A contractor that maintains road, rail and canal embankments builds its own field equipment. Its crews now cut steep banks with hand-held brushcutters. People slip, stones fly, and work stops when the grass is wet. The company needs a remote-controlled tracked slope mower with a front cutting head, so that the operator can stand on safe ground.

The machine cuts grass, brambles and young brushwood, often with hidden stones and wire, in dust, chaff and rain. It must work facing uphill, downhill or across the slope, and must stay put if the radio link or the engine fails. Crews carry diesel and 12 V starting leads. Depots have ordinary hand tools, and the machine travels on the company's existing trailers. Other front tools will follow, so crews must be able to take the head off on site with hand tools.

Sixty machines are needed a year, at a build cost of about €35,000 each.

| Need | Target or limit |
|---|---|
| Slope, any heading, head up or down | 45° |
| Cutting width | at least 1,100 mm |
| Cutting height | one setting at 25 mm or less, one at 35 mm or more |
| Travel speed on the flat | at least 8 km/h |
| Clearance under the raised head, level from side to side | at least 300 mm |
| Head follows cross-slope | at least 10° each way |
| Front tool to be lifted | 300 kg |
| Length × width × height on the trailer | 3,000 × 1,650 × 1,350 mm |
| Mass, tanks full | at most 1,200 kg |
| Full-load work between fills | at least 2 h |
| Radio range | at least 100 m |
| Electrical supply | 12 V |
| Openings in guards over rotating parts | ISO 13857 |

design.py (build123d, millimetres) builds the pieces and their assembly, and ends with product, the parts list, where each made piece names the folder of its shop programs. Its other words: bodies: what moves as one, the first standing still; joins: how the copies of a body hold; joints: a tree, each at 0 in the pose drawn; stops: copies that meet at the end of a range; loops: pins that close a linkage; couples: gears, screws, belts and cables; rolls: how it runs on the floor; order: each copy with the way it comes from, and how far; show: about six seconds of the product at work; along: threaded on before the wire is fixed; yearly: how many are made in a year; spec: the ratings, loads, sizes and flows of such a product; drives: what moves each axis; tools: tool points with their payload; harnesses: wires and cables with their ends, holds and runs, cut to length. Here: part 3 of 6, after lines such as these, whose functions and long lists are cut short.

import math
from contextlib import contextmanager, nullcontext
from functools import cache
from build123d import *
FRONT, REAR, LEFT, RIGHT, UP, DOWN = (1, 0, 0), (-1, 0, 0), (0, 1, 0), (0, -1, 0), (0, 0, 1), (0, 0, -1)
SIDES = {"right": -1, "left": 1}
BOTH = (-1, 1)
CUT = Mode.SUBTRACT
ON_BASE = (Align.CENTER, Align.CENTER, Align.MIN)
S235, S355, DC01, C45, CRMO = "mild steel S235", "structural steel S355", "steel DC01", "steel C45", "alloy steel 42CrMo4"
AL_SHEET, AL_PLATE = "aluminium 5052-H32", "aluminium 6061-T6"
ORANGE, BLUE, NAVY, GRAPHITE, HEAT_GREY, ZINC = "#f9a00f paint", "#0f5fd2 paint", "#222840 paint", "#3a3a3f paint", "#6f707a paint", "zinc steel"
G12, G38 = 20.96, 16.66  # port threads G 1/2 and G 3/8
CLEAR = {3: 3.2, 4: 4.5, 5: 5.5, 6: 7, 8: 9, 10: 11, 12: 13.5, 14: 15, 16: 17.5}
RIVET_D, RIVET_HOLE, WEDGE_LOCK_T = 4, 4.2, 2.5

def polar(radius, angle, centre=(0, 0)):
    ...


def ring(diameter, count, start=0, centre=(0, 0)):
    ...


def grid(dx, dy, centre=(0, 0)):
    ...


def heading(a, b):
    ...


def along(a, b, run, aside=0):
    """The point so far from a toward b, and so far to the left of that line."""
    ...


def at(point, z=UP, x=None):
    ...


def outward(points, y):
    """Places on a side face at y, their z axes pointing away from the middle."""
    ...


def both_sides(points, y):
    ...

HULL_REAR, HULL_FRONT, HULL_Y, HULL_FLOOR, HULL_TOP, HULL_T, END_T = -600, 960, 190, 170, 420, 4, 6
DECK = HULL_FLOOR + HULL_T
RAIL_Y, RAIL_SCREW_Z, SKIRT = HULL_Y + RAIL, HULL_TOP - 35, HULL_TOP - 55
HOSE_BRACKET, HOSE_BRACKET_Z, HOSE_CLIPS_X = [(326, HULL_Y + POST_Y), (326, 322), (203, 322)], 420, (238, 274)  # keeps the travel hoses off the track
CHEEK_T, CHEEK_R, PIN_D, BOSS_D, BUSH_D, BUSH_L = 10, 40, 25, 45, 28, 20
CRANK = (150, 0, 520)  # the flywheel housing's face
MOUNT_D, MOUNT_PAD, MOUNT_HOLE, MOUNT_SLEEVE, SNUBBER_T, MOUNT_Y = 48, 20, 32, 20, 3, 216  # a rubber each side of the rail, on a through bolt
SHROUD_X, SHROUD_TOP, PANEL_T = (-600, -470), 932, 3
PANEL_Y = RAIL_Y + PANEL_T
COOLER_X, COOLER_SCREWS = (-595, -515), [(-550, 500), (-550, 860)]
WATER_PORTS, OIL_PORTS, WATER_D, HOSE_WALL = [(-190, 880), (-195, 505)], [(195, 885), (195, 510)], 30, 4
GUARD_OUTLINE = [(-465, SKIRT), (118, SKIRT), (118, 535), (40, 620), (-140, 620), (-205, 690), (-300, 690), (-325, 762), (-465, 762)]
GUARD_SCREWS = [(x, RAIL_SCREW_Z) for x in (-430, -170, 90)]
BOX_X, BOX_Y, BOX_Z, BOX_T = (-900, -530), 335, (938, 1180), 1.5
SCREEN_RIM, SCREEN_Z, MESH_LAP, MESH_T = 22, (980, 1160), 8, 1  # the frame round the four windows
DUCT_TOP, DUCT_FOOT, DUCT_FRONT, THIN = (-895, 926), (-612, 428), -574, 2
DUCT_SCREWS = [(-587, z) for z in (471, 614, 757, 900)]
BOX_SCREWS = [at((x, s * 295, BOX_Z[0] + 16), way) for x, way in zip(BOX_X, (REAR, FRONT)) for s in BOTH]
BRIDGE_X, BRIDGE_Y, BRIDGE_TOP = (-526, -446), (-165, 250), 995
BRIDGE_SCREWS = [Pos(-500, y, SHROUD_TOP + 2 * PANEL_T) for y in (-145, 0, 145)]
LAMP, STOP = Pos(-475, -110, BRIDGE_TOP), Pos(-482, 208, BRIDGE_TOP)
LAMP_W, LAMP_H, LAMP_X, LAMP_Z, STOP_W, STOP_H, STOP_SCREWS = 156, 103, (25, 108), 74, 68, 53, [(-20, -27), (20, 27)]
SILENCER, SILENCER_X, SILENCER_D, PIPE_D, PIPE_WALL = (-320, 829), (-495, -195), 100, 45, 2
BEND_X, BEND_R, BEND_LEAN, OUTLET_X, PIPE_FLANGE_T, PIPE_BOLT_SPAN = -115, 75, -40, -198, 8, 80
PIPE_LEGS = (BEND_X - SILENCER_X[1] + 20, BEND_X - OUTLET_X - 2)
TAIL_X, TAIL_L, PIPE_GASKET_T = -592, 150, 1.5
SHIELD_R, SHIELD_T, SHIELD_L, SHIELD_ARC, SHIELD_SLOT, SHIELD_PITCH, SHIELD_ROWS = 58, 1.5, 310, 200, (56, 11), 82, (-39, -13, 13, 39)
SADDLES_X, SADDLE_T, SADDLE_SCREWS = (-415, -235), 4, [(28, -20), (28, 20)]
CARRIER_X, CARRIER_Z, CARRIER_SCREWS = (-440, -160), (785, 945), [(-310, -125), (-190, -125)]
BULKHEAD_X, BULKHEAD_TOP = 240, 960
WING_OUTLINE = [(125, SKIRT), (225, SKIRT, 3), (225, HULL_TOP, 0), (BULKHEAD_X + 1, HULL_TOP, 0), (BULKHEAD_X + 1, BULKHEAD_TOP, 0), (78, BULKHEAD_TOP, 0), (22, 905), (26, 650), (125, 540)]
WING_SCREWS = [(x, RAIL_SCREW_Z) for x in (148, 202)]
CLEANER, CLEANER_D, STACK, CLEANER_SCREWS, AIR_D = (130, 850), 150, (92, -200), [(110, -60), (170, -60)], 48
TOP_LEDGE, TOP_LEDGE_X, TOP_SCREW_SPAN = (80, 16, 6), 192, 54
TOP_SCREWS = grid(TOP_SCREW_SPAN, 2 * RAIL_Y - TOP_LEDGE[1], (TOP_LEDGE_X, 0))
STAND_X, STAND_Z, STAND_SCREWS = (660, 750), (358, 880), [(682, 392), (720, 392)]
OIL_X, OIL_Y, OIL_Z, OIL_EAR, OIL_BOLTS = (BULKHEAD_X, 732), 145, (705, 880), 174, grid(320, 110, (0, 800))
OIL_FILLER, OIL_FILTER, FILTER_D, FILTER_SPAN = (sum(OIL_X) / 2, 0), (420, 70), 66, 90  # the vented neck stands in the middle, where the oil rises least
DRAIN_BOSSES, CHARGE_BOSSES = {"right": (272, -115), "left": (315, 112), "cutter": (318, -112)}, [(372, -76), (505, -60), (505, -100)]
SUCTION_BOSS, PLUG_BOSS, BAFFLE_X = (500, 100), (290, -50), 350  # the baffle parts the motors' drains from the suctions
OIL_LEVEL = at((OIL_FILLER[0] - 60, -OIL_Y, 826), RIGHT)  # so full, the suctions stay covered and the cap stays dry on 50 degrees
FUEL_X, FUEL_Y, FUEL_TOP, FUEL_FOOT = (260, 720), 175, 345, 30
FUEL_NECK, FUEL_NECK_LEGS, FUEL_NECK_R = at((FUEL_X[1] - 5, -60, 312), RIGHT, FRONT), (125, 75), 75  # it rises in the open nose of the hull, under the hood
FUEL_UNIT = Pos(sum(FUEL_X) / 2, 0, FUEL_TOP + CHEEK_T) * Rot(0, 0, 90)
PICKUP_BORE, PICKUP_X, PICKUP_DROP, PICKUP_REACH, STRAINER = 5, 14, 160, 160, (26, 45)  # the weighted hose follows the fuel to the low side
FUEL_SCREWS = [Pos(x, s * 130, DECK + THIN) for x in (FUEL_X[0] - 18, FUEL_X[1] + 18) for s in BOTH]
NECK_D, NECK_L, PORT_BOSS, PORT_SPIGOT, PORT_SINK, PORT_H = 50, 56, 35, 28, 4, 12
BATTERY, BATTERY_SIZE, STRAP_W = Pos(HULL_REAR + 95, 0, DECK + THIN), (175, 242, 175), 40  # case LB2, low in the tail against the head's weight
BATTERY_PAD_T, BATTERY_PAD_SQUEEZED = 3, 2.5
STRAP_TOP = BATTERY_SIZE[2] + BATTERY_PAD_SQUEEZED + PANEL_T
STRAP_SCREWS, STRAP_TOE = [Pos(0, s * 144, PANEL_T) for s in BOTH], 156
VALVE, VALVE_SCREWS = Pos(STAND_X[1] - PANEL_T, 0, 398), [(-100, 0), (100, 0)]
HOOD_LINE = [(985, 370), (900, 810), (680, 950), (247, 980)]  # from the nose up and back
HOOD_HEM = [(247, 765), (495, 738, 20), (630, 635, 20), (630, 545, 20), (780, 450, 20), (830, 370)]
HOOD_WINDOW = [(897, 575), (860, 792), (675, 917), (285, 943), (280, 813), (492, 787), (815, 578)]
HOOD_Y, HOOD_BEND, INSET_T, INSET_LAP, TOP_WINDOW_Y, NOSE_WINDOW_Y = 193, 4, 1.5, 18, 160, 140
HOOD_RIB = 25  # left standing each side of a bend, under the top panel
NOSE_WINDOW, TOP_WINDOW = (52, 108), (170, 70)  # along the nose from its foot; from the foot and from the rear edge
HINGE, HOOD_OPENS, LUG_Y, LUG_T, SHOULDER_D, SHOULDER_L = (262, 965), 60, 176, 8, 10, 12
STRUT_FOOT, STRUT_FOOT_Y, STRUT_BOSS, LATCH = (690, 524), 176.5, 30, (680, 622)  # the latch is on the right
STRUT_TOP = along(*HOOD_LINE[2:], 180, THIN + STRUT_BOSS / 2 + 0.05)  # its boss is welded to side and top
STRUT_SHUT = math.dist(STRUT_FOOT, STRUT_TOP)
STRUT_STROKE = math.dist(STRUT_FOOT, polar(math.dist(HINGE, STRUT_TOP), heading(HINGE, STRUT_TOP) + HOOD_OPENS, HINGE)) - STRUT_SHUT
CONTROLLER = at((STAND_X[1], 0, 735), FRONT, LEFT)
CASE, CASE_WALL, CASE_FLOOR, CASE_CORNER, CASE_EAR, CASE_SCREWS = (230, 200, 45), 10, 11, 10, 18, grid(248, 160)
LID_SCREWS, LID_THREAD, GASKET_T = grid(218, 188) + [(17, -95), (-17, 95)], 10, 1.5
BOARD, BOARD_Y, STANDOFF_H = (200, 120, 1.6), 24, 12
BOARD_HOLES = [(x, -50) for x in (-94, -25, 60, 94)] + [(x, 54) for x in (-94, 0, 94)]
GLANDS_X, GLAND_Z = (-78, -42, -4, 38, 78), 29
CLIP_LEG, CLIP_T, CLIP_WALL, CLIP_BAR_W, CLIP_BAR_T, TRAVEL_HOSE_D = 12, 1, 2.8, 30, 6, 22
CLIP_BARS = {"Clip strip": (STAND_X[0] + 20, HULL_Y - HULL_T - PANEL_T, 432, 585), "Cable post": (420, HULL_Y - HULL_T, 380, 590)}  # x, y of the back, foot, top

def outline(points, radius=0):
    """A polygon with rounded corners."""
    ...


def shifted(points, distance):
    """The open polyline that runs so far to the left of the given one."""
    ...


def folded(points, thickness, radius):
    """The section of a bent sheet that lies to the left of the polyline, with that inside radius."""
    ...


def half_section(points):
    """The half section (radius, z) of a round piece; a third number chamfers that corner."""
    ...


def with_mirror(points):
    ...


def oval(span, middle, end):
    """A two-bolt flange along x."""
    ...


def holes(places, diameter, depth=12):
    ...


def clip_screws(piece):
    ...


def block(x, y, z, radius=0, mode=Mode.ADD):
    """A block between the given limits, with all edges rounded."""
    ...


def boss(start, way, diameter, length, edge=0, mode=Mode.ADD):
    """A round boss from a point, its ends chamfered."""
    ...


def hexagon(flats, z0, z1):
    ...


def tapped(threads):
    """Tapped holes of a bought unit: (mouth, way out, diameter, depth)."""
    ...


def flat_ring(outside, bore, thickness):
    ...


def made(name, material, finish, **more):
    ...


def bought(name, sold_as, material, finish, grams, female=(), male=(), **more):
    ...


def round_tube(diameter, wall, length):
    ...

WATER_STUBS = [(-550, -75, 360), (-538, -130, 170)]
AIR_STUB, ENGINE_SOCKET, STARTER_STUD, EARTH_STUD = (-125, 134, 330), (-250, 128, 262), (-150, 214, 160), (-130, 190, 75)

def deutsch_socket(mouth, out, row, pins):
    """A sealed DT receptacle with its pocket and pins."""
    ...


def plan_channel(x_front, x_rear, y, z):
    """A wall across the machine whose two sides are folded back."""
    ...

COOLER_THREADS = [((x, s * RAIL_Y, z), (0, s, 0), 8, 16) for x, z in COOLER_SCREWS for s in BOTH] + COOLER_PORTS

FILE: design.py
@bought("Cooler", "combined radiator and oil cooler 480 x 495 x 80, 25 kW + 7 kW", "aluminium", "black paint", 13000, COOLER_THREADS)
def make_cooler():
    y, z = RAIL_Y - 10, (HULL_TOP + 10, SHROUD_TOP - 7)
    with BuildPart() as cooler:
        block((COOLER_X[0] + 8, COOLER_X[1] - 8), (-y + 10, y - 10), (z[0] + 5, z[1] - 5))
        for s in BOTH:
            block(COOLER_X, sorted((s * y, s * (y - 72))), z, 6)
        with Locations(*[(x, 0, sum(z) / 2 + 20 * k) for x in (COOLER_X[0] + 8, COOLER_X[1] - 8) for k in range(-11, 12)]):
            Box(8, 2 * y - 150, 13, mode=CUT)  # fins between the flat tubes
        for mouth, way, *_ in COOLER_THREADS:
            boss(mouth, -Vector(way), 34, 40)
        for p in WATER_PORTS:
            boss((COOLER_X[1] - 2, *p), FRONT, WATER_D, SHROUD_X[1] + 26 - COOLER_X[1], 1)  # through the shroud, so that the clips lie in the open
        tapped(COOLER_THREADS)
    return cooler.part


def moulded_hose(points, bore, radius):
    with BuildPart() as hose:
        with BuildLine() as path:
            FilletPolyline(*points, radius=radius)
        with BuildSketch(Plane(origin=points[0], z_dir=Vector(points[1]) - points[0])):
            Circle(bore / 2 + HOSE_WALL)
            Circle(bore / 2, mode=CUT)
        sweep(path=path.line)
    return hose.part


@bought("Water hose clip", "spring-band hose clip 38 x 12, DIN 3021", "spring steel", "zinc steel", 11, flexible=True)
def make_water_hose_clip():
    radius = WATER_D / 2 + HOSE_WALL
    with BuildPart() as clip:
        with BuildSketch():
            Circle(radius + 0.8)
            with PolarLocations(radius + 4, 2, -15, 60):
                Rectangle(8, 0.8)  # ears for the pliers
        extrude(amount=12)
        Hole(radius)
    return clip.part


@bought("Air hose clip", "worm-drive hose clip 40 to 60, DIN 3017", "stainless steel", "bright steel", 14, flexible=True)
def make_air_hose_clip():
    radius = AIR_D / 2 + HOSE_WALL
    with BuildPart() as clip:
        Cylinder(radius + 0.7, 9, align=ON_BASE)
        boss((radius + 3.5, -9, 4.5), LEFT, 7, 18, 1)  # worm housing
        Hole(radius)
    return clip.part


def water_way(port, stub):
    x, y, z = Vector(CRANK) + stub
    corners = [(x, *port)] + [(x, port[0], z)] * (z != port[1])
    return [(SHROUD_X[1] + 3, *port), *corners, (x, y + 20, z)]


WATER_WAYS = [water_way(*ends) for ends in zip(WATER_PORTS, WATER_STUBS)]


@bought("Top water hose", "moulded coolant hose 30 mm, elbow", "rubber EPDM", "black rubber", 160)
def make_top_water_hose():
    return moulded_hose(WATER_WAYS[0], WATER_D, 45)


@bought("Bottom water hose", "moulded coolant hose 30 mm, double bend", "rubber EPDM", "black rubber", 220)
def make_bottom_water_hose():
    return moulded_hose(WATER_WAYS[1], WATER_D, 45)


@made("Intake duct", DC01, NAVY)
def make_intake_duct():
    y, down = PANEL_Y + THIN, heading(DUCT_TOP, DUCT_FOOT)
    slope = Plane(origin=(DUCT_TOP[0], 0, DUCT_TOP[1]), x_dir=LEFT, z_dir=(polar(1, down)[0], 0, polar(1, down)[1]))
    rise = (BOX_Z[0] - DUCT_TOP[1]) / math.sin(math.radians(down + 90))
    with BuildPart() as duct:
        with BuildSketch(slope):
            add(folded([(-y, 400), (-y, 0), (y, 0), (y, 400)], THIN, THIN))
        extrude(amount=math.dist(DUCT_TOP, DUCT_FOOT))
        with BuildSketch(Plane.XZ):
            add(outline([polar(-5, down + 90, DUCT_TOP), polar(-5, down + 90, DUCT_FOOT), polar(25, down + 90, DUCT_FOOT), (DUCT_FRONT, 462), (DUCT_FRONT, BOX_Z[0]), polar(rise, down + 90, DUCT_TOP)]))
        extrude(amount=y + 1, both=True, mode=Mode.INTERSECT)
        holes(both_sides(DUCT_SCREWS, y), CLEAR[6])
    return duct.part


@made("Intake floor", S235, NAVY)
def make_intake_floor():
    x0, x1, z = BOX_X[0] + BOX_T, BOX_X[1] - BOX_T, BOX_Z[0]
    with BuildPart() as floor:
        with BuildSketch(Plane.XZ):
            add(folded([(x0, z + 32), (x0, z), (x1, z), (x1, z + 32)], PANEL_T, PANEL_T))
        extrude(amount=BOX_Y - BOX_T - 1, both=True)
        with BuildSketch(Plane.XY.offset(z)):
            add(outline(with_mirror([(x0 + 32, RAIL_Y - 8), (SHROUD_X[0], RAIL_Y - 8)]), 20))
        extrude(amount=PANEL_T, mode=CUT)
        holes(BOX_SCREWS, CLEAR[6])
    return floor.part


def screen_window(width, lap=0):
    with BuildSketch() as window:
        with Locations((0, sum(SCREEN_Z) / 2)):
            RectangleRounded(width - 2 * (SCREEN_RIM - lap), SCREEN_Z[1] - SCREEN_Z[0] + 2 * lap, 6)
    return window.sketch


def mesh_panel(width):
    with BuildPart() as panel:  # the four pass 1 m3/s at 5 m/s; the weave is not drawn
        extrude(screen_window(width, MESH_LAP), MESH_T)
    return panel.part


MESH = "woven steel wire mesh, 1.6 aperture, 0.5 wire, 58% open, cut to {} x 196"


@bought("Intake mesh", MESH.format(642), "steel", GRAPHITE, 190)
def make_intake_mesh():
    return mesh_panel(2 * BOX_Y)


@bought("Intake end mesh", MESH.format(342), "steel", GRAPHITE, 100)
def make_intake_end_mesh():
    return mesh_panel(BOX_X[1] - BOX_X[0])


@made("Intake screen", DC01, GRAPHITE)
def make_intake_screen():
    with BuildPart() as screen:
        with BuildSketch(Plane.XZ):
            add(folded([(BOX_X[1], BOX_Z[0]), (BOX_X[1], BOX_Z[1]), (BOX_X[0], BOX_Z[1]), (BOX_X[0], BOX_Z[0])], BOX_T, THIN))
        extrude(amount=BOX_Y - BOX_T, both=True)
        extrude(Plane.YZ.offset(BOX_X[0]) * screen_window(2 * BOX_Y), BOX_X[1] - BOX_X[0], mode=CUT)
        holes(BOX_SCREWS, CLEAR[6])
    return screen.part


@made("Intake screen end", DC01, GRAPHITE)
def make_intake_screen_end():
    half = (BOX_X[1] - BOX_X[0]) / 2
    with BuildPart() as end:
        with BuildSketch():
            add(outline([(-half, BOX_Z[0], 1), (half, BOX_Z[0], 1), (half, BOX_Z[1]), (-half, BOX_Z[1])], BOX_T + THIN))
            add(screen_window(2 * half), mode=CUT)
        extrude(amount=BOX_T)
    return end.part


AIR_CLEANER = "two-stage dry air cleaner 6 inch with band, stack and rain cap"
CLEANER_THREADS = [((*p, BULKHEAD_TOP), UP, 8, 16) for p in CLEANER_SCREWS]


@bought("Air cleaner", AIR_CLEANER, "PP and steel", "black plastic", 1900, CLEANER_THREADS)
def make_air_cleaner():
    x, z = CLEANER
    with BuildPart() as cleaner:
        boss((x, -232, z), LEFT, CLEANER_D, 250, 8)
        boss((x, -160, z), LEFT, CLEANER_D + 8, 14, 2)  # lid seam
        boss((x, -80, z), LEFT, CLEANER_D + 6, 40)  # band
        block((x - 36, x + 56), (-78, -42), (z + 40, BULKHEAD_TOP))
        boss((*STACK, z), UP, AIR_D + 4, BULKHEAD_TOP + 36 - z)
        boss((x, 10, z), LEFT, AIR_D, 40, 1)
        tapped(CLEANER_THREADS)
    return cleaner.part


@bought("Rain cap", "air cleaner rain cap for a 52 mm stack, with clip", "PP", "#5b5e6b plastic", 180)
def make_rain_cap():
    r = AIR_D / 2 + 2
    with BuildPart() as cap:
        revolve(half_section([(r, -22), (r + 4, -22), (r + 4, 8), (58, 8), (58, 0), (62, 0), (60, 30, 5), (0, 38), (0, 26), (r - 3, 26), (r - 3, 0), (r, 0)]))
        holes([at((0, 0, 4), way) for way in (FRONT, LEFT)], 7, 40)
    return cap.part


AIR_INLET = Vector(CRANK) + AIR_STUB
AIR_WAY = [(x, y, AIR_INLET.Z) for x, y in ((CLEANER[0], 28), (CLEANER[0], AIR_INLET.Y), (AIR_INLET.X - 20, AIR_INLET.Y))]


@bought("Air hose", "moulded air intake elbow 48 mm", "rubber EPDM", "black rubber", 200)
def make_air_hose():
    return moulded_hose(AIR_WAY, AIR_D, 65)


# ---------------------------------------------------------------- exhaust

@made("Silencer body", S235, HEAT_GREY)
def make_silencer_body():
    return round_tube(SILENCER_D, PIPE_WALL, SILENCER_X[1] - SILENCER_X[0])


@made("Silencer end", DC01, HEAT_GREY)
def make_silencer_end():
    return flat_ring(SILENCER_D, PIPE_D + 0.2, THIN)


@made("Silencer baffle", DC01, HEAT_GREY)
def make_silencer_baffle():
    with BuildPart() as baffle:
        Cylinder(SILENCER_D / 2 - PIPE_WALL - 0.1, THIN, align=ON_BASE)
        holes(ring(70, 12), 12)
    return baffle.part


@made("Exhaust pipe", S235, HEAT_GREY)
def make_exhaust_pipe():
    with BuildPart() as pipe:
        with BuildLine() as path:
            Line((-PIPE_LEGS[0], 0), (0, 0))
            CenterArc((0, BEND_R), BEND_R, -90, 180)
            Line((0, 2 * BEND_R), (-PIPE_LEGS[1], 2 * BEND_R))
        with BuildSketch(Plane.YZ.offset(-PIPE_LEGS[0])):
            Circle(PIPE_D / 2)
            Circle(PIPE_D / 2 - PIPE_WALL, mode=CUT)
        sweep(path=path.line)
    return pipe.part


@bought("Exhaust lagging", "exhaust wrap band of needled silica felt, 50 wide, wound 14 thick", "felt", "#8a8c96 fabric", 180, flexible=True)
def make_exhaust_lagging():
    start = SILENCER_X[1] + THIN + 3 - BEND_X
    with BuildPart() as wrap:
        with BuildLine() as path:
            Line((start, 0), (0, 0))
            CenterArc((0, BEND_R), BEND_R, -90, 70)
        with BuildSketch(Plane.YZ.offset(start)):
            Circle(PIPE_D / 2 + 14)
            Circle(PIPE_D / 2, mode=CUT)
        sweep(path=path.line)
    return wrap.part


@made("Exhaust flange", S235, HEAT_GREY)
def make_exhaust_flange():
    with BuildPart() as flange:
        extrude(oval(PIPE_BOLT_SPAN, 66, 26), PIPE_FLANGE_T)
        Hole(PIPE_D / 2 + 0.1)
        holes(ring(PIPE_BOLT_SPAN, 2), CLEAR[8])
    return flange.part


@bought("Exhaust gasket", f"two-bolt exhaust flange gasket, {PIPE_BOLT_SPAN} between bolts", "graphite on steel", "blackened steel", 18)
def make_exhaust_gasket():
    with BuildPart() as gasket:
        extrude(oval(PIPE_BOLT_SPAN, 66, 24), PIPE_GASKET_T)
        Hole(PIPE_D / 2)
        holes(ring(PIPE_BOLT_SPAN, 2), CLEAR[8])
    return gasket.part


@made("Tail pipe", S235, HEAT_GREY)
def make_tail_pipe():
    return round_tube(PIPE_D, PIPE_WALL, TAIL_L)


@made("Silencer saddle", S235, HEAT_GREY)
def make_silencer_saddle():
    reach = -PANEL_Y - SILENCER[0]
    with BuildPart() as saddle:  # a ring that spaces the shield, with a foot on the carrier
        with BuildSketch(Plane.YZ):
            Circle(SHIELD_R - 0.05)
        extrude(amount=SADDLE_T)
        with BuildSketch():
            add(folded([(44, reach), (0, reach), (0, 0)], SADDLE_T, SADDLE_T))
        extrude(amount=34, both=True)
        holes([at((0, 0, 0), FRONT)], SILENCER_D + 0.2)
        holes([at((x, reach, z), LEFT) for x, z in SADDLE_SCREWS], CLEAR[8])
    return saddle.part


@made("Heat shield", DC01, HEAT_GREY)
def make_heat_shield():
    with BuildPart() as shield:
        with BuildSketch(Plane.XZ.rotated((0, 0, -SHIELD_ARC / 2))):
            with Locations((SHIELD_R, 0)):
                Rectangle(SHIELD_T, SHIELD_L, align=(Align.MIN, Align.CENTER))
        revolve(revolution_arc=SHIELD_ARC)
        with BuildSketch(*[Plane(origin=polar(SHIELD_R, a), x_dir=UP, z_dir=polar(1, a)) for a in SHIELD_ROWS]):
            with GridLocations(SHIELD_PITCH, 0, 3, 1):
                SlotOverall(*SHIELD_SLOT)
        extrude(amount=2 * SHIELD_T, both=True, mode=CUT)
    return shield.part


SADDLE_BOLTS = [at((x + dx, -RAIL_Y, SILENCER[1] + dz), LEFT) for x in SADDLES_X for dx, dz in SADDLE_SCREWS]


@made("Silencer carrier", S235, NAVY)
def make_silencer_carrier():
    with BuildPart() as carrier:
        with BuildSketch(Plane.YZ.offset(CARRIER_X[0])):
            add(folded([(CARRIER_SCREWS[0][1] + 20, CARRIER_Z[1]), (-PANEL_Y, CARRIER_Z[1]), (-PANEL_Y, CARRIER_Z[0])], PANEL_T, PANEL_T))
        extrude(amount=CARRIER_X[1] - CARRIER_X[0])
        holes([Pos(*p, CARRIER_Z[1]) for p in CARRIER_SCREWS] + SADDLE_BOLTS, CLEAR[8])
    return carrier.part


@made("Engine guard", S235, NAVY)
def make_engine_guard():
    with BuildPart() as guard:
        with BuildSketch():
            add(outline(GUARD_OUTLINE, 10))
        extrude(amount=PANEL_T)
        holes(GUARD_SCREWS, CLEAR[8])
    return guard.part


# ---------------------------------------------------------------- bulkhead, tanks and valves

RETURN_WAY, STAND_WAY, STAND_WAY_W, ARCH_WAY_Z = (110, 912), (136, 517), 70, 545  # where the return hose and the harnesses pass
EDGE_STRIP_L, EDGE_STRIP_LEG, EDGE_STRIP_T = 110, 8, 2


@bought("Edge strip", f"clip-on edge strip with a steel gripping core for {PANEL_T} mm sheet, {EDGE_STRIP_L} long", "PVC", "black plastic", 8)
def make_edge_strip():
    with BuildPart() as strip:  # where the harnesses bear on a cut edge
        with BuildSketch(Plane.XZ) as section:
            with Locations((0, (EDGE_STRIP_T - EDGE_STRIP_LEG) / 2)):
                RectangleRounded(PANEL_T + 2 * EDGE_STRIP_T, EDGE_STRIP_LEG + EDGE_STRIP_T, 1)
            Rectangle(PANEL_T, EDGE_STRIP_LEG, align=(Align.CENTER, Align.MAX), mode=CUT)
            chamfer(section.vertices().group_by(Axis.Y)[0].sort_by(Axis.X)[1:3], 0.8)
        extrude(amount=EDGE_STRIP_L / 2, both=True)
    return strip.part


@made("Bulkhead", S235, NAVY)
def make_bulkhead():
    with BuildPart() as bulkhead:
        plan_channel(BULKHEAD_X, 0, PANEL_Y, (SKIRT, BULKHEAD_TOP))
        with BuildSketch(Plane.XZ):
            add(outline(WING_OUTLINE, 10))
        extrude(amount=PANEL_Y + 1, both=True, mode=Mode.INTERSECT)
        with BuildSketch(Plane.YZ.offset(BULKHEAD_X)):
            with Locations((0, CRANK[2])):
                RectangleRounded(2 * HULL_Y, 300, 40)  # arch over the pumps
            with Locations(RETURN_WAY):
                Circle(20)
        extrude(amount=-PANEL_T, mode=CUT)
        holes(both_sides(WING_SCREWS, PANEL_Y) + [at((BULKHEAD_X, *p), FRONT) for p in OIL_BOLTS], CLEAR[8])
        holes([RECEIVER * Pos(p) for p in RECEIVER_SCREWS], CLEAR[6])
        holes(clip_screws("Bulkhead"), CLEAR[6])
    return bulkhead.part


@made("Bulkhead top", S235, NAVY)
def make_bulkhead_top():
    with BuildPart() as top:
        with BuildSketch():
            add(outline(with_mirror([(WING_OUTLINE[5][0], PANEL_Y, 1), (BULKHEAD_X, PANEL_Y, 2 * PANEL_T)])))
            with Locations((STACK[0] - 20, STACK[1])):
                SlotCenterToCenter(40, AIR_D + 12, mode=CUT)
        extrude(amount=PANEL_T)
        holes(CLEANER_SCREWS, CLEAR[8])
        holes(TOP_SCREWS, CLEAR[6])
    return top.part


@made("Top ledge", S235, NAVY)
def make_top_ledge():
    with BuildPart() as ledge:
        Box(*TOP_LEDGE, align=ON_BASE)
        holes(ring(TOP_SCREW_SPAN, 2), 6)
    return ledge.part


@made("Hood lug", S235, NAVY)
def make_hood_lug():
    foot = BULKHEAD_X - HINGE[0]
    with BuildPart() as lug:
        with BuildSketch():
            add(outline([(foot, -58), (10, -30, 10), (10, 10, 9), (-10, 10, 9), (-10, -16, 4), (foot, -22)]))
        extrude(amount=LUG_T)
        Hole(4)
    return lug.part


@made("Equipment stand", S235, NAVY)
def make_equipment_stand():
    with BuildPart() as stand:
        plan_channel(STAND_X[1], STAND_X[0], HULL_Y - HULL_T, STAND_Z)
        with BuildSketch(Plane.YZ.offset(STAND_X[1])):
            with Locations(STAND_WAY):
                RectangleRounded(STAND_WAY_W, 146, 16)
        extrude(amount=-PANEL_T, mode=CUT)
        holes(both_sides(STAND_SCREWS, HULL_Y) + [at((STAND_X[1], *p), FRONT) for p in OIL_BOLTS] + [VALVE * at((0, *p), FRONT) for p in VALVE_SCREWS], CLEAR[8])
        holes([CONTROLLER * Pos(p) for p in CASE_SCREWS], CLEAR[6])
        holes(outward([LATCH], -HULL_Y), 8)
        holes(outward([STRUT_FOOT], -HULL_Y), CLEAR[8])
        holes(clip_screws("Clip strip"), CLEAR[8])
    return stand.part


def tank_saddle(x, y, z_back, z_tips):
    """A channel along x: a tank's top or bottom with its two long sides."""
    corners = [(-y, z_tips), (-y, z_back), (y, z_back), (y, z_tips)]
    extrude(Plane.YZ.offset(x[0] + THIN) * folded(corners if z_tips > z_back else corners[::-1], THIN, THIN), x[1] - x[0] - 2 * THIN)


@made("Oil tank trough", DC01, NAVY)
def make_oil_tank_trough():
    (x0, x1), (z0, z1) = OIL_X, OIL_Z
    half = [(OIL_Y, z0), (OIL_Y, z0 + 18), (OIL_EAR, z0 + 18, 6), (OIL_EAR, z1, 6)]
    with BuildPart() as trough:  # bottom and both ends, with ears
        with BuildSketch(Plane.XZ):
            add(folded([(x0, z1), (x0, z0), (x1, z0), (x1, z1)], THIN, THIN))
        extrude(amount=OIL_EAR, both=True)
        with BuildSketch(Plane.YZ.offset(x0)):
            add(outline(half + [(-p[0], *p[1:]) for p in half[::-1]]))
        extrude(amount=x1 - x0, mode=Mode.INTERSECT)
        holes([at((x, *p), FRONT) for x in OIL_X for p in OIL_BOLTS], CLEAR[8])
        holes([(*p, z0) for p in (*DRAIN_BOSSES.values(), *CHARGE_BOSSES, SUCTION_BOSS, PLUG_BOSS)], PORT_SPIGOT + 0.4)
    return trough.part


@made("Oil tank cover", DC01, NAVY)
def make_oil_tank_cover():
    with BuildPart() as cover:
        tank_saddle(OIL_X, OIL_Y, OIL_Z[1], OIL_Z[0] + THIN)
        fillet(cover.edges().filter_by(Axis.Y).group_by(Axis.Z)[0], THIN + 0.2)
        holes([(*OIL_FILLER, OIL_Z[1])], NECK_D - 2 * PIPE_WALL)
        holes([(*OIL_FILTER, OIL_Z[1])], FILTER_D + 2)
        holes([OIL_LEVEL], PORT_SPIGOT + 0.4)
    return cover.part


@made("Oil tank baffle", DC01, NAVY)
def make_oil_tank_baffle():
    with BuildPart() as baffle:  # air passes its upper corners, and oil the lower ones
        with BuildSketch():
            Rectangle(2 * (OIL_Y - THIN) - 1, OIL_Z[1] - OIL_Z[0] - 2 * THIN - 1, align=(Align.CENTER, Align.MIN))
            chamfer(vertices(), 35)
        extrude(amount=THIN)
    return baffle.part

@made("Filter seat", S235, NAVY)
def make_filter_seat():
    with BuildPart() as seat:
        extrude(oval(FILTER_SPAN, FILTER_D + 24, 26), CHEEK_T)
        Hole(FILTER_D / 2 + 0.5)
        holes(ring(FILTER_SPAN, 2), 8)
    return seat.part


FILTER_PORT = ((0, 44, 22), LEFT, G12, 14)


@bought("Return filter", "tank-top return filter 10 micron, 60 L/min, with flange seal and bypass", "aluminium", "aluminium", 700, [FILTER_PORT])
def make_return_filter():
    with BuildPart() as unit:
        extrude(oval(FILTER_SPAN, FILTER_D + 20, 24), 8)
        boss((0, 0, -110), UP, FILTER_D, 160, 4)
        boss(FILTER_PORT[0], RIGHT, 32, 30)
        hexagon(27, 50, 60)
        holes(ring(FILTER_SPAN, 2), CLEAR[8])
        tapped([FILTER_PORT])
    return unit.part


def port_boss(thread):
    with BuildPart() as socket:
        revolve(half_section([(0, -PORT_SINK), (PORT_SPIGOT / 2, -PORT_SINK, 0.5), (PORT_SPIGOT / 2, 0), (PORT_BOSS / 2, 0), (PORT_BOSS / 2, PORT_H, 1), (0, PORT_H)]))
        Hole(thread / 2)
    return socket.part


@made("Suction boss", S235, NAVY)
def make_suction_boss():
    return port_boss(G12)


@made("Port boss", S235, NAVY)
def make_port_boss():
    return port_boss(G38)


@bought("Sight glass", "oil level sight glass G 3/8 with seal", "aluminium and glass", "aluminium", 14, male=[((0, 0, 0), DOWN, G38, 9)])
def make_sight_glass():
    with BuildPart() as glass:
        hexagon(22, 0, 8)
        boss((0, 0, 0), DOWN, G38, 9)
        holes([(0, 0, 8)], 13, 2)
    return glass.part


@bought("Port plug", "magnetic screw plug G 1/2 with seal, DIN 910", "steel", ZINC, 70, male=[((0, 0, 0), DOWN, G12, 10)])
def make_port_plug():
    with BuildPart() as plug:
        revolve(half_section([(0, -10), (G12 / 2, -10, 1), (G12 / 2, 0), (13, 0), (13, 4), (0, 4)]))
        hexagon(19, 4, 12)
    return plug.part


@made("Oil filler neck", S235, NAVY)
def make_oil_filler_neck():
    return round_tube(NECK_D, PIPE_WALL, NECK_L)


@made("Fuel filler neck", S235, NAVY)
def make_fuel_filler_neck():
    with BuildPart() as neck:
        with BuildLine() as path:
            Line((0, 0), (FUEL_NECK_LEGS[0], 0))
            bend = CenterArc((FUEL_NECK_LEGS[0], FUEL_NECK_R), FUEL_NECK_R, -90, 90)
            PolarLine(bend @ 1, FUEL_NECK_LEGS[1], 90)
        with BuildSketch(Plane.YZ):
            Circle(NECK_D / 2)
            Circle(NECK_D / 2 - PIPE_WALL, mode=CUT)
        sweep(path=path.line)
    return neck.part


@bought("Filler cap", "vented filler cap with roll-over valve and expanding NBR plug for a 46 mm bore", "PA6 and rubber NBR", "black plastic", 70)
def make_filler_cap():
    with BuildPart() as cap:
        boss((0, 0, 0), UP, NECK_D + 14, 18, 2)
        boss((0, 0, 2), DOWN, NECK_D - 2 * PIPE_WALL, 22, 1)
        holes(ring(NECK_D + 20, 8), 12, 20)
    return cap.part


@made("Fuel tank trough", DC01, NAVY)
def make_fuel_tank_trough():
    with BuildPart() as trough:
        tank_saddle(FUEL_X, FUEL_Y, DECK + 2 * THIN + 2, FUEL_TOP - THIN)
        fillet(trough.edges().filter_by(Axis.Y).group_by(Axis.Z)[-1], THIN + 0.2)
    return trough.part


TANK_UNIT = "diesel tank unit for slopes: flange with seal, feed and return ports, reed level sender, flexible pickup with weighted strainer"
PICKUP_END = (PICKUP_X, -PICKUP_REACH, -PICKUP_DROP)
UNIT_PORTS, UNIT_SOCKET = [((s * PICKUP_X, 44, 17), LEFT, G38, 12) for s in BOTH], (0, -46, 19)


@bought("Fuel tank unit", TANK_UNIT, "aluminium", "aluminium", 330, UNIT_PORTS)
def make_fuel_tank_unit():
    with BuildPart() as unit:
        extrude(oval(FILTER_SPAN, FILTER_D + 20, 24), 8)
        block((-27, 27), (-28, 44), (0, 30))
        boss((0, 22, 0), DOWN, 12, PICKUP_DROP - 20)  # sender
        for (x, y, z), *_ in UNIT_PORTS:
            boss((x, 0, 0), DOWN, PICKUP_BORE, 25)
            boss((x, 0, z), DOWN, PICKUP_BORE - 1, z + 25, mode=CUT)
            boss((x, y, z), RIGHT, PICKUP_BORE, y + PICKUP_BORE, mode=CUT)
        deutsch_socket(UNIT_SOCKET, RIGHT, FRONT, 2)
        holes(ring(FILTER_SPAN, 2), CLEAR[8])
        tapped(UNIT_PORTS)
    return unit.part


@bought("Fuel pickup", TANK_UNIT, "rubber NBR", "black rubber", 35)
def make_fuel_pickup():
    return moulded_hose([(PICKUP_X, 0, 0), (PICKUP_X, 0, -PICKUP_DROP), PICKUP_END], PICKUP_BORE, 90)


@bought("Fuel strainer", TANK_UNIT, "brass", "brass", 150)
def make_fuel_strainer():
    with BuildPart() as strainer:
        boss(PICKUP_END, RIGHT, *STRAINER, 4)
        boss(PICKUP_END, LEFT, PICKUP_BORE, 15)
        holes([at(PICKUP_END, LEFT)], PICKUP_BORE - 1, STRAINER[1])
    return strainer.part


@made("Fuel tank cover", DC01, NAVY)
def make_fuel_tank_cover():
    (x0, x1), z = FUEL_X, DECK + THIN
    with BuildPart() as cover:  # top and both ends, with feet
        with BuildSketch(Plane.XZ):
            add(folded([(x1 + FUEL_FOOT, z), (x1, z), (x1, FUEL_TOP), (x0, FUEL_TOP), (x0, z), (x0 - FUEL_FOOT, z)], THIN, THIN))
        extrude(amount=FUEL_Y, both=True)
        holes(FUEL_SCREWS, CLEAR[8], 3)
        holes([at(FUEL_NECK.position, FRONT)], NECK_D + 0.4)
        holes([FUEL_UNIT * Pos(0, 0, -CHEEK_T)], FILTER_D + 2)
    return cover.part


VALVE_PORTS = {**{f"{side} {name}": ((-50, s * y, 0), REAR, G38, 12) for side, s in SIDES.items() for name, y in (("brake", 35), ("raise", 70), ("lower", 105))},
               "tank": ((-50, 0, 0), REAR, G12, 14), "pressure": ((-28, -150, 28), UP, G38, 12)}
VALVE_THREADS = [*VALVE_PORTS.values(), *(((0, *p), FRONT, 8, 16) for p in VALVE_SCREWS)]
VALVE_SOCKET = (-68, 148, 6)


@bought("Valve block", "hydraulic valve block 12 V, 200 bar: proportional lift spool with float past lower, load-holding with hand lowering knob, 180 bar relief and 20 bar brake valves", "steel", ZINC, 7000, VALVE_THREADS)
def make_valve_block():
    with BuildPart() as valve:
        block((-50, 0), (-168, 168), (-28, 28), 2)
        for y in (-105, -65, 65):
            boss((-26, y, 24), UP, 36, 38, 3)  # coils
        boss((-26, 65, 60), UP, 22, 16, 2)  # lowers the head with the engine dead; reached under the hood's left edge
        deutsch_socket(VALVE_SOCKET, REAR, LEFT, 6)
        tapped(VALVE_THREADS)
    return valve.part


HOSE_ENDS = {G12: (27, 18, 28, 34, 60), G38: (22, 12, 18, 24, 44)}  # flats, hexagon, ferrule, elbow height, length


def hose_end(thread, elbow):
    flats, nut, ferrule, rise, length = HOSE_ENDS[thread]
    start, way = ((nut + 3, 0, rise), FRONT) if elbow else ((0, 0, nut + 3), UP)
    with BuildPart() as end:
        boss((0, 0, 0), DOWN, thread, 10)
        hexagon(flats, 0, nut)
        block((-0.3 * flats, 0.3 * flats), (-0.3 * flats, 0.3 * flats), (2, rise + 0.35 * flats), 2)
        if elbow:
            boss((0, 0, rise), FRONT, 0.55 * flats, length - 4)
        boss(start, way, ferrule, length - nut - 3, 1.5)
        boss((0, 0, -10), UP, 0.26 * flats, 10 + (rise if elbow else length), mode=CUT)
        if elbow:
            boss((-0.16 * flats, 0, rise), FRONT, 0.28 * flats, 2 * length, mode=CUT)
    return end.part


@bought("Large hose end", "crimped hose end G 1/2, straight", "steel", ZINC, 190, male=[((0, 0, 0), DOWN, G12, 10)])
def make_large_hose_end():
    return hose_end(G12, False)


@bought("Large hose elbow", "crimped hose end G 1/2, swivel elbow", "steel", ZINC, 240, male=[((0, 0, 0), DOWN, G12, 10)])
def make_large_hose_elbow():
    return hose_end(G12, True)


@bought("Small hose end", "crimped hose end G 3/8, straight", "steel", ZINC, 85, male=[((0, 0, 0), DOWN, G38, 10)])
def make_small_hose_end():
    return hose_end(G38, False)


@bought("Small hose elbow", "crimped hose end G 3/8, swivel elbow", "steel", ZINC, 110, male=[((0, 0, 0), DOWN, G38, 10)])
def make_small_hose_elbow():
    return hose_end(G38, True)


@bought("Tank spacer", "steel spacer sleeve 8.4 x 16 x 15", "steel", ZINC, 17)
def make_tank_spacer():
    return flat_ring(16, 8.4, STAND_X[1] - PANEL_T - OIL_X[1])


# ---------------------------------------------------------------- hood

def grown(polygon, distance):
    """An anticlockwise polygon with its sides moved outward."""
    return shifted([polygon[-1], *polygon, polygon[0]], -distance)[1:-1]


def on_hood(facet, run, y):
    """A place on the hood's outside, so far along that facet; a negative run counts from its far end."""
    a, b = HOOD_LINE[facet:facet + 2]
    (x, z), (nx, nz) = along(a, b, run % math.dist(a, b)), polar(1, heading(a, b) - 90)
    return at((x, y, z), (nx, 0, nz), LEFT)


def hood_stretch(start, end):
    """The hood's line from so far above its foot to so far before its rear edge."""
    return [along(*HOOD_LINE[:2], start), *HOOD_LINE[1:3], along(HOOD_LINE[3], HOOD_LINE[2], end)]


SIDE_RIVETS = grown(HOOD_WINDOW, INSET_LAP / 2 - 1)
TOP_RIVETS = [on_hood(facet, run, s * (TOP_WINDOW_Y + INSET_LAP / 2)) for facet, run in ((0, 180), (0, -50), (1, 130), (2, 50), (2, -80)) for s in BOTH]
NOSE_RIVETS = [on_hood(0, run, s * (NOSE_WINDOW_Y + INSET_LAP / 2)) for run in NOSE_WINDOW for s in BOTH]
NOSE_PANEL = on_hood(0, sum(NOSE_WINDOW) / 2, 0) * Pos(0, 0, -THIN - INSET_T)


def hood_side(latched):
    with BuildPart() as side:
        with BuildSketch():
            add(outline([(*HOOD_LINE[0], 0), *HOOD_LINE[1:3], (*HOOD_LINE[3], 0), *HOOD_HEM], HOOD_BEND + THIN))
            add(outline(HOOD_WINDOW, 12), mode=CUT)
        extrude(amount=THIN)
        holes(SIDE_RIVETS, RIVET_HOLE)
        holes([HINGE], SHOULDER_D + 0.3)
        if latched:
            holes([LATCH], CLEAR[12])
    return side.part


@made("Hood right side", DC01, ORANGE)
def make_hood_right_side():
    return hood_side(True)


@made("Hood left side", DC01, ORANGE)
def make_hood_left_side():
    return hood_side(False)


@made("Hood top", DC01, ORANGE)
def make_hood_top():
    margins = (TOP_WINDOW[0], HOOD_RIB), (HOOD_RIB, HOOD_RIB), (HOOD_RIB, TOP_WINDOW[1])
    with BuildPart() as top:
        with BuildSketch(Plane.XZ):
            add(folded(HOOD_LINE, THIN, HOOD_BEND))
        extrude(amount=HOOD_Y, both=True)
        for facet, (before, behind) in enumerate(margins):
            length = math.dist(*HOOD_LINE[facet:facet + 2]) - before - behind
            with BuildSketch(Plane(on_hood(facet, before + length / 2, 0))):
                RectangleRounded(2 * TOP_WINDOW_Y, length, 12)
            extrude(amount=10, both=True, mode=CUT)
        with BuildSketch(Plane(NOSE_PANEL)):
            RectangleRounded(2 * NOSE_WINDOW_Y, NOSE_WINDOW[1] - NOSE_WINDOW[0], 8)
        extrude(amount=10, mode=CUT)
        holes(TOP_RIVETS + NOSE_RIVETS, RIVET_HOLE)
    return top.part


@made("Hood side panel", AL_SHEET, BLUE)
def make_hood_side_panel():
    with BuildPart() as panel:
        with BuildSketch():
            add(outline(grown(HOOD_WINDOW, INSET_LAP), 8))
            with Locations(STRUT_TOP):
                Circle(STRUT_BOSS / 2 + 4, mode=CUT)
            with Locations(HINGE):
                Circle(14, mode=CUT)
        extrude(amount=INSET_T)
        holes(SIDE_RIVETS, RIVET_HOLE)
    return panel.part


@made("Hood top panel", AL_SHEET, BLUE)
def make_hood_top_panel():
    with BuildPart() as panel:
        with BuildSketch(Plane.XZ):
            add(folded(shifted(hood_stretch(*(run - INSET_LAP for run in TOP_WINDOW)), -INSET_T), INSET_T, HOOD_BEND + THIN))
        extrude(amount=TOP_WINDOW_Y + INSET_LAP, both=True)
        holes(TOP_RIVETS, RIVET_HOLE)
    return panel.part


@made("Hood nose panel", AL_SHEET, BLUE)
def make_hood_nose_panel():
    height = NOSE_WINDOW[1] - NOSE_WINDOW[0]
    with BuildPart() as panel:
        with BuildSketch():
            RectangleRounded(2 * (NOSE_WINDOW_Y + INSET_LAP), height + 2 * INSET_LAP, 6)
        extrude(amount=INSET_T)
        holes(grid(2 * NOSE_WINDOW_Y + INSET_LAP, height), RIVET_HOLE)
    return panel.part


@made("Hinge boss", S235, ORANGE)
def make_hinge_boss():
    return flat_ring(20, SHOULDER_D + 0.2, HOOD_Y - LUG_Y - LUG_T - 0.5)


@made("Strut boss", S235, ORANGE)
def make_strut_boss():
    return flat_ring(STRUT_BOSS, 8, HOOD_Y - LUG_Y)


@bought("Shoulder screw", f"shoulder screw {SHOULDER_D} x {SHOULDER_L}, M8, ISO 7379, 12.9", "steel", "blackened steel", 21, male=[((0, 0, 0), DOWN, 8, 13)])
def make_shoulder_screw():
    with BuildPart() as screw:  # z = 0 is the end of the shoulder
        revolve(half_section([(0, -13), (4, -13, 0.6), (4, 0), (SHOULDER_D / 2 - 0.02, 0), (SHOULDER_D / 2 - 0.02, SHOULDER_L), (8, SHOULDER_L), (8, SHOULDER_L + 7, 0.8), (0, SHOULDER_L + 7)]))
        with BuildSketch(Plane.XY.offset(SHOULDER_L + 7)):
            RegularPolygon(2.5, 6, major_radius=False)
        extrude(amount=-4, mode=CUT)
    return screw.part


GAS_SPRING = "gas spring with eyes 8/18, stroke 300, length 700, 300 N"


@bought("Gas spring tube", GAS_SPRING, "steel", "black paint", 190)
def make_gas_spring_tube():
    with BuildPart() as tube:
        Cylinder(9, SHOULDER_L - 1)
        boss((6, 0, 0), FRONT, 9, 20)
        boss((22, 0, 0), FRONT, 18, STRUT_SHUT - 52, 1.5)
        boss((STRUT_SHUT - 50, 0, 0), REAR, 15, STRUT_STROKE + 20, mode=CUT)
        boss((STRUT_SHUT - 60, 0, 0), FRONT, 8.1, 40, mode=CUT)
        Hole(SHOULDER_D / 2 + 0.05)
    return tube.part


@bought("Gas spring rod", GAS_SPRING, "steel", "chrome", 85)
def make_gas_spring_rod():
    with BuildPart() as rod:
        Cylinder(9, SHOULDER_L - 1)
        boss((-6, 0, 0), REAR, 8, STRUT_STROKE + 50)
        boss((-50 - STRUT_STROKE, 0, 0), REAR, 14.9, 10)
        Hole(SHOULDER_D / 2 + 0.05)
    return rod.part


PLUNGER = "index plunger M12, bevelled pin 6 that cannot turn, travel 8, spring return"


@bought("Hood latch body", PLUNGER, "steel", ZINC, 25, male=[((0, 0, 0), DOWN, 12, 14)])
def make_hood_latch_body():
    with BuildPart() as body:
        hexagon(17, 0, 6)
        boss((0, 0, 0), DOWN, 12, 14)
        Hole(3.05)
    return body.part


@bought("Hood latch pin", PLUNGER, "steel and PA6", "black plastic", 15)
def make_hood_latch_pin():
    with BuildPart() as pin:
        revolve(half_section([(0, -25), (3, -25), (3, 6), (7, 6), (7, 16), (12.5, 18), (12.5, 26, 2), (0, 26)]))
        with BuildSketch(Plane.XZ):  # the bevel rides over the stand's corner as the hood is pushed shut
            add(outline([(-3.5, -25), (2.5, -25), (-3.5, -18)]))
        extrude(amount=4, both=True, mode=CUT)
    return pin.part


@bought("Hood buffer", "rubber buffer 16 x 14 with M6 stud", "rubber CR", "black rubber", 8, male=[((0, 0, 0), DOWN, 6, 8)])
def make_hood_buffer():
    with BuildPart() as buffer:
        revolve(half_section([(0, -8), (3, -8), (3, 0), (8, 0), (8, 14, 1.5), (0, 14)]))
    return buffer.part


# ---------------------------------------------------------------- electrics

RECEIVER, RECEIVER_SCREWS = at((150, RAIL_Y, 860), RIGHT, FRONT), grid(90, 120)
ISOLATOR, ISOLATOR_D, ISOLATOR_SCREWS = at((-435, HULL_Y - HULL_T, 325), LEFT, FRONT), 40, [(-24, -22), (24, 22)]  # its key is outside, whatever the hood and the head do
HULL_EARTH, STUD_H = Pos(-70, MOUNT_Y, HULL_TOP), 14

# The controller's sockets, with their nets from pin 1 on
PINOUTS = {"Power": ["GND", "VBAT"],
           "Valves": ["VSAFE", "VSAFE", "VSAFE", "GND", "RAISE", "LOWER", "BRAKE", "LEVEL"],
           "Pumps": ["VSAFE", "VSAFE", "VSAFE", "CUT_REV", "CUT_FWD", "LEFT_FWD", "LEFT_REV", "RIGHT_FWD", "RIGHT_REV", None],
           "Rear": ["VLOGIC", "VLOGIC", "GND", "VSAFE", "STOP_A", "VLAMP", "CAN_H", "CAN_L", "FUEL", "START", "STOP_B", "LAMP"],
           "Radio": ["VLOGIC", "GND", "CAN_H", "CAN_L"]}


def cable_clip(size):
    with BuildPart() as clip:  # the bundle runs along y, the screw stands at +x
        boss((0, -7.5, size / 2 + CLIP_WALL), LEFT, size + 2 * CLIP_WALL, 15, 0.6)
        block((0, size / 2 + CLIP_LEG + 7.5), (-6.5, 6.5), (0, 2 * CLIP_T))
        holes([at((0, 0, size / 2 + CLIP_WALL), LEFT)], size)
        holes([(size / 2 + CLIP_LEG, 0)], 6.4)
    return clip.part


def clip_bar(piece):
    x, y, z0, z1 = CLIP_BARS[piece]
    with BuildPart() as bar:
        with BuildSketch(Plane.XZ.offset(-y)):
            with Locations((x, (z0 + z1) / 2)):
                RectangleRounded(CLIP_BAR_W, z1 - z0, 8)
        extrude(amount=CLIP_BAR_T)
        holes(clip_screws(piece), 6)
    return bar.part


@made("Cable post", S235, NAVY)
def make_cable_post():
    return clip_bar("Cable post")


@made("Clip strip", S235, NAVY)
def make_clip_strip():
    return clip_bar("Clip strip")


HOSE_SEATS = [at((x, HOSE_BRACKET[1][1], 0), LEFT, way) for x, way in zip(HOSE_CLIPS_X, (REAR, FRONT))]


@made("Hose bracket", S235, NAVY)
def make_hose_bracket():
    with BuildPart() as bracket:
        with BuildSketch():
            add(folded(HOSE_BRACKET, CLIP_BAR_T, 8))
        extrude(amount=CLIP_BAR_W / 2, both=True)
        holes([seat * Pos(TRAVEL_HOSE_D / 2 + CLIP_LEG, 0) for seat in HOSE_SEATS], 6)
    return bracket.part


@bought("Cable clip 6", "cushioned cable clip 6, M6", "steel and rubber", ZINC, 8)
def make_cable_clip_6():
    return cable_clip(6)


@bought("Cable clip 8", "cushioned cable clip 8, M6", "steel and rubber", ZINC, 9)
def make_cable_clip_8():
    return cable_clip(8)


@bought("Cable clip 10", "cushioned cable clip 10, M6", "steel and rubber", ZINC, 10)
def make_cable_clip_10():
    return cable_clip(10)


@bought("Cable clip 18", "cushioned cable clip 18, M6", "steel and rubber", ZINC, 15)
def make_cable_clip_18():
    return cable_clip(18)


@bought("Cable clip 22", "cushioned cable clip 22, M6", "steel and rubber", ZINC, 18)
def make_cable_clip_22():
    return cable_clip(TRAVEL_HOSE_D)


@made("Lamp bridge", S355, GRAPHITE)
def make_lamp_bridge():
    (x0, x1), foot = BRIDGE_X, SHROUD_TOP + PANEL_T
    with BuildPart() as bridge:
        with BuildSketch(Plane.XZ.offset(-BRIDGE_Y[1])):
            add(folded([(x1, BRIDGE_TOP), (x0, BRIDGE_TOP), (x0, foot), (x0 + 40, foot)], PANEL_T, PANEL_T))
        extrude(amount=BRIDGE_Y[1] - BRIDGE_Y[0])
        holes(BRIDGE_SCREWS, CLEAR[6])
        holes([LAMP], CLEAR[10])
        holes([STOP * Pos(p) for p in STOP_SCREWS], CLEAR[4])
        holes(clip_screws("Lamp bridge"), CLEAR[6])
    return bridge.part


WORK_LAMP = "halogen work lamp 12 V 55 W with handle, grille and swivel foot"
LAMP_SOCKET = (0, 34, 30)


@bought("Work lamp", WORK_LAMP, "PA6-GF30", "#2b2d35 plastic", 750, male=[((0, 0, 0), DOWN, 10, 18)])
def make_work_lamp():
    (x0, x1), y, z0, z1 = LAMP_X, LAMP_W / 2, LAMP_Z, LAMP_Z + LAMP_H
    with BuildPart() as lamp:
        revolve(half_section([(0, -18), (5, -18), (5, 0), (28, 0), (28, 14, 3), (17, 14), (17, 66, 3), (0, 66)]))
        block((-14, x0 + 25), (-16, 16), (52, z0 + 30), 6)
        block((x0, x1), (-y, y), (z0, z1), 9)
        block((x1 - 14, x1), (-y + 9, y - 9), (z0 + 9, z1 - 9), mode=CUT)
        with Locations((x1 - 3, 0, (z0 + z1) / 2)):  # grille
            with Locations(*[(0, 0, 22 * k) for k in (-1, 0, 1)]):
                Box(4, LAMP_W - 14, 4)
            with Locations(*[(0, 46 * s, 0) for s in BOTH]):
                Box(4, 4, LAMP_H - 14)
        with BuildSketch(Plane.YZ.offset(x1 - 38)):  # handle
            with Locations((0, z1 + 16)):
                RectangleRounded(124, 46, 10)
                RectangleRounded(102, 24, 5, mode=CUT)
        extrude(amount=16)
        deutsch_socket(LAMP_SOCKET, LEFT, FRONT, 2)
    return lamp.part


@bought("Work lamp lens", WORK_LAMP, "glass", "#d5dce6 plastic", 130)
def make_work_lamp_lens():
    with BuildPart() as lens:
        block((LAMP_X[1] - 14, LAMP_X[1] - 7), (9 - LAMP_W / 2, LAMP_W / 2 - 9), (LAMP_Z + 9, LAMP_Z + LAMP_H - 9))
    return lens.part


STOP_STATION = "vehicle emergency stop button in a sealed box, 2 NC 10 A, with a DT socket"
STOP_THREADS, STOP_SOCKET = [((*p, 0), DOWN, 4, 10) for p in STOP_SCREWS], (0, -STOP_W / 2 - 16, 16)


@bought("Emergency stop box", STOP_STATION, "PC", "yellow plastic", 125, STOP_THREADS)
def make_emergency_stop_box():
    with BuildPart() as box:
        with BuildSketch():
            RectangleRounded(STOP_W, STOP_W, 5)
        extrude(amount=STOP_H)
        fillet(box.edges().group_by(Axis.Z)[-1], 2)
        boss((0, 0, STOP_H - 2), UP, 29.5, 13, 1)
        holes([(0, 0, STOP_H + 11)], 18.3, 11)
        holes([(*p, STOP_H) for p in grid(STOP_W - 13, STOP_W - 13)], 6, 1.5)
        deutsch_socket(STOP_SOCKET, RIGHT, FRONT, 4)
        tapped(STOP_THREADS)
    return box.part


@bought("Emergency stop button", STOP_STATION, "PA6", "red plastic", 14)
def make_emergency_stop_button():
    with BuildPart() as head:
        boss((0, 0, STOP_H + 20), UP, 40, 19)
        fillet(head.edges().sort_by(Axis.Z)[-1], 9)
        boss((0, 0, STOP_H + 5), UP, 18, 16)
    return head.part


BATTERY_POSTS = {pole: (-60, s * 100, BATTERY_SIZE[2] + 10) for pole, s in zip(("plus", "minus"), BOTH)}


@bought("Battery", "sealed AGM starter battery 12 V 60 Ah, case LB2, M8 studs", "PP and lead", "black plastic", 17500)
def make_battery():
    length, width, height = BATTERY_SIZE
    with BuildPart() as battery:
        block((-length / 2, length / 2), (-width / 2, width / 2), (0, height), 5)
        for post in BATTERY_POSTS.values():
            boss(post, DOWN, 22, 12)
            boss(post, UP, 8, STUD_H)
    return battery.part


@made("Battery strap", S235, ZINC)
def make_battery_strap():
    y, z = BATTERY_SIZE[1] / 2 + PANEL_T + 0.3, STRAP_TOP
    with BuildPart() as strap:
        with BuildSketch(Plane.YZ):
            add(folded([(STRAP_TOE, PANEL_T), (y, PANEL_T), (y, z), (-y, z), (-y, PANEL_T), (-STRAP_TOE, PANEL_T)], PANEL_T, PANEL_T))
        extrude(amount=STRAP_W / 2, both=True)
        holes(STRAP_SCREWS, CLEAR[8])
    return strap.part


@made("Battery pad", "rubber EPDM", "black rubber")
def make_battery_pad():
    with BuildPart() as pad:
        with BuildSketch():
            RectangleRounded(STRAP_W - 6, BATTERY_SIZE[1] - 22, 6)
        extrude(amount=BATTERY_PAD_T)
    return pad.part


@made("Battery tray", DC01, ZINC)
def make_battery_tray():
    x = BATTERY_SIZE[0] / 2 + THIN + 0.3
    with BuildPart() as tray:
        with BuildSketch(Plane.XZ):
            add(folded([(-x, 22), (-x, -THIN), (x, -THIN), (x, 22)], THIN, THIN))
        extrude(amount=STRAP_TOE, both=True)
        holes(STRAP_SCREWS, CLEAR[8])
    return tray.part


ISOLATOR_STUDS = {"in": ((-17, -40, -22), RIGHT), "out": ((17, -40, -22), RIGHT), "fused": ((42, 8, -22), FRONT)}  # seat, and the way that the stud points
ISOLATOR_THREADS = [((*p, 0), UP, 6, 12) for p in ISOLATOR_SCREWS]


@bought("Isolator", "panel battery isolator 12 V 250 A, IP67, with removable key and a 20 A fused outlet", "PA6-GF30", "red plastic", 260, ISOLATOR_THREADS)
def make_isolator():
    with BuildPart() as switch:  # z = 0 is the inside of the hull's wall
        block((-32, 32), (-30, 30), (-42, 0), 3)
        boss((0, 0, -2), UP, ISOLATOR_D, 14, 2)
        block((-18, 18), (-5, 5), (8, 32), 3)
        for seat, way in ISOLATOR_STUDS.values():
            boss(seat, -Vector(way), 18, 12)
            boss(seat, way, 8, STUD_H)
        tapped(ISOLATOR_THREADS)
    return switch.part


@bought("Terminal boot", "insulating boot for an M8 stud and its lug", "rubber EPDM", "red rubber", 7)
def make_terminal_boot():
    with BuildPart() as boot:  # z = 0 is the lug's seat, and the wire leaves along x
        boss((0, 0, 0), UP, 28, STUD_H + 5, 1)
        block((0, 36), (-11, 11), (0, 17), 1)
        boss((0, 0, 0), UP, 24, STUD_H - 4, mode=CUT)
        block((8, 36), (-9, 9), (0, 15), mode=CUT)
        boss((0, 0, 0), UP, 7.8, STUD_H, mode=CUT)
    return boot.part


@bought("Earth stud", "earthing weld stud M8 with a 20 mm seat, masked for coating", "steel", "bright steel", 25)
def make_earth_stud():
    with BuildPart() as stud:
        boss((0, 0, 0), UP, 20, 8)
        boss((0, 0, 8), UP, 8, STUD_H)
    return stud.part


RECEIVER_THREADS, RECEIVER_SOCKET = [((*p, 0), DOWN, 6, 12) for p in RECEIVER_SCREWS], (0, -96, 24)
RADIO_STOP_SOCKET = (-35, -96, 24)  # six-way, so that its plug and the CAN plug can't be swapped


@bought("Radio receiver", "radio remote control receiver 870 MHz, 150 m, CAN, two monitored stop contacts 2 A (PL d), 12 V 0.3 A, IP67", "PA6-GF30", "yellow plastic", 800, RECEIVER_THREADS)
def make_radio_receiver():
    with BuildPart() as receiver:
        block((-60, 60), (-80, 80), (0, 46), 7)
        boss((-58, 55, 24), REAR, 12, 130, 3)  # aerial
        deutsch_socket(RECEIVER_SOCKET, RIGHT, FRONT, 4)
        deutsch_socket(RADIO_STOP_SOCKET, RIGHT, FRONT, 6)
        tapped(RECEIVER_THREADS)
    return receiver.part


GLANDS = [at((x, -CASE[1] / 2, GLAND_Z), RIGHT, FRONT) for x in GLANDS_X]


@made("Controller case", AL_PLATE, "aluminium")
def make_controller_case():
    width, height, depth = CASE
    with BuildPart() as case:
        with BuildSketch():
            RectangleRounded(width + 2 * CASE_EAR, height, CASE_WALL)
        extrude(amount=CASE_FLOOR)
        with BuildSketch():
            RectangleRounded(width, height, CASE_WALL / 2)
        extrude(amount=depth)
        with BuildSketch(Plane.XY.offset(CASE_FLOOR)):
            RectangleRounded(width - 2 * CASE_WALL, height - 2 * CASE_WALL, CASE_CORNER)
        extrude(amount=depth, mode=CUT)
        holes(CASE_SCREWS, CLEAR[6])
        holes([(*p, depth) for p in LID_SCREWS], 4, LID_THREAD)
        holes([(x, BOARD_Y + y, CASE_FLOOR) for x, y in BOARD_HOLES], 3, 7)  # blind, as the case is sealed
        holes(GLANDS, 20)
    return case.part


def lid_sketch():
    with BuildSketch() as shape:
        RectangleRounded(CASE[0] + 4, CASE[1] + 4, 7)
        with Locations(*LID_SCREWS):
            Circle(CLEAR[4] / 2, mode=CUT)
    return shape.sketch


@made("Controller gasket", "rubber EPDM", "black rubber")
def make_controller_gasket():
    with BuildPart() as gasket:
        with BuildSketch():
            add(lid_sketch())
            RectangleRounded(CASE[0] - 2 * CASE_WALL, CASE[1] - 2 * CASE_WALL, CASE_CORNER, mode=CUT)
        extrude(amount=GASKET_T)
    return gasket.part


@made("Controller lid", AL_SHEET, "aluminium")
def make_controller_lid():
    with BuildPart() as lid:
        extrude(lid_sketch(), PANEL_T)
    return lid.part


@made("Controller board", "FR4", "green")
def make_controller_board():
    with BuildPart() as board:
        Box(*BOARD, align=ON_BASE)
        holes(BOARD_HOLES, CLEAR[3])
        for x, pins in zip(GLANDS_X, PINOUTS.values()):  # the sockets' pegs
            pegs = {2: [(x, 8.6)], 4: [(x, 6.6)]}.get(len(pins), [(x + s * 2.1 * (len(pins) / 2 - 1), 6.6) for s in BOTH])
            holes([(px, py - BOARD[1] / 2) for px, py in pegs], 3)
    return board.part


@bought("Standoff", f"brass board pillar M3 x {STANDOFF_H} with stud", "brass", "brass", 2.6, [((0, 0, STANDOFF_H), UP, 3, 7)], [((0, 0, 0), DOWN, 3, 6)])
def make_standoff():
    with BuildPart() as standoff:
        hexagon(5.5, 0, STANDOFF_H)
        boss((0, 0, 0), DOWN, 3, 6)
        holes([(0, 0, STANDOFF_H)], 3, 7)
    return standoff.part


def cable_gland(bore):
    with BuildPart() as gland:
        revolve(half_section([(0, -9), (10, -9), (10, 19), (12, 19), (12, 26, 3), (0, 26)]))
        hexagon(25, 0, 5.5)
        hexagon(25, 10, 20)
        Hole(bore / 2)  # the insert has a hole for each wire
    return gland.part


@bought("Small gland", "sealing gland M20 for 5 to 9 mm, IP68, with an insert to suit the wires", "PA6", "light grey plastic", 13, male=[((0, 0, 0), DOWN, 20, 9)])
def make_small_gland():
    return cable_gland(8.6)


@bought("Large gland", "sealing gland M20 for 7 to 13 mm, IP68, with an insert to suit the wires", "PA6", "light grey plastic", 13, male=[((0, 0, 0), DOWN, 20, 9)])
def make_large_gland():
    return cable_gland(11.5)


# ---------------------------------------------------------------- assembly plan: places, bodies, joins and order

PLACES, BODIES = {}, {"frame": []}
JOINS, JOINTS, COUPLES, LOOPS, HARNESSES, GLAND_COPIES, LIVE_LUGS, ORDER = ([] for _ in range(8))
BENCHES, COPIES = [(ORDER, "frame")], {}  # a copy's place, its body, and the steps of the bench that it is fitted on
HERE, FLIP = Location(), Rot(180, 0, 0)


def axis_of(place, local=UP):
    return [round(v, 6) for v in (place * Pos(local)).position - place.position]


def place(piece, where, body=None):
    """Adds a copy, and gives its name."""
    PLACES.setdefault(piece, []).append(where)
    name = f"{piece}-{len(PLACES[piece])}"
    COPIES[name] = where, body or BENCHES[-1][1], BENCHES[-1][0]
    BODIES.setdefault(COPIES[name][1], []).append(name)
    return name
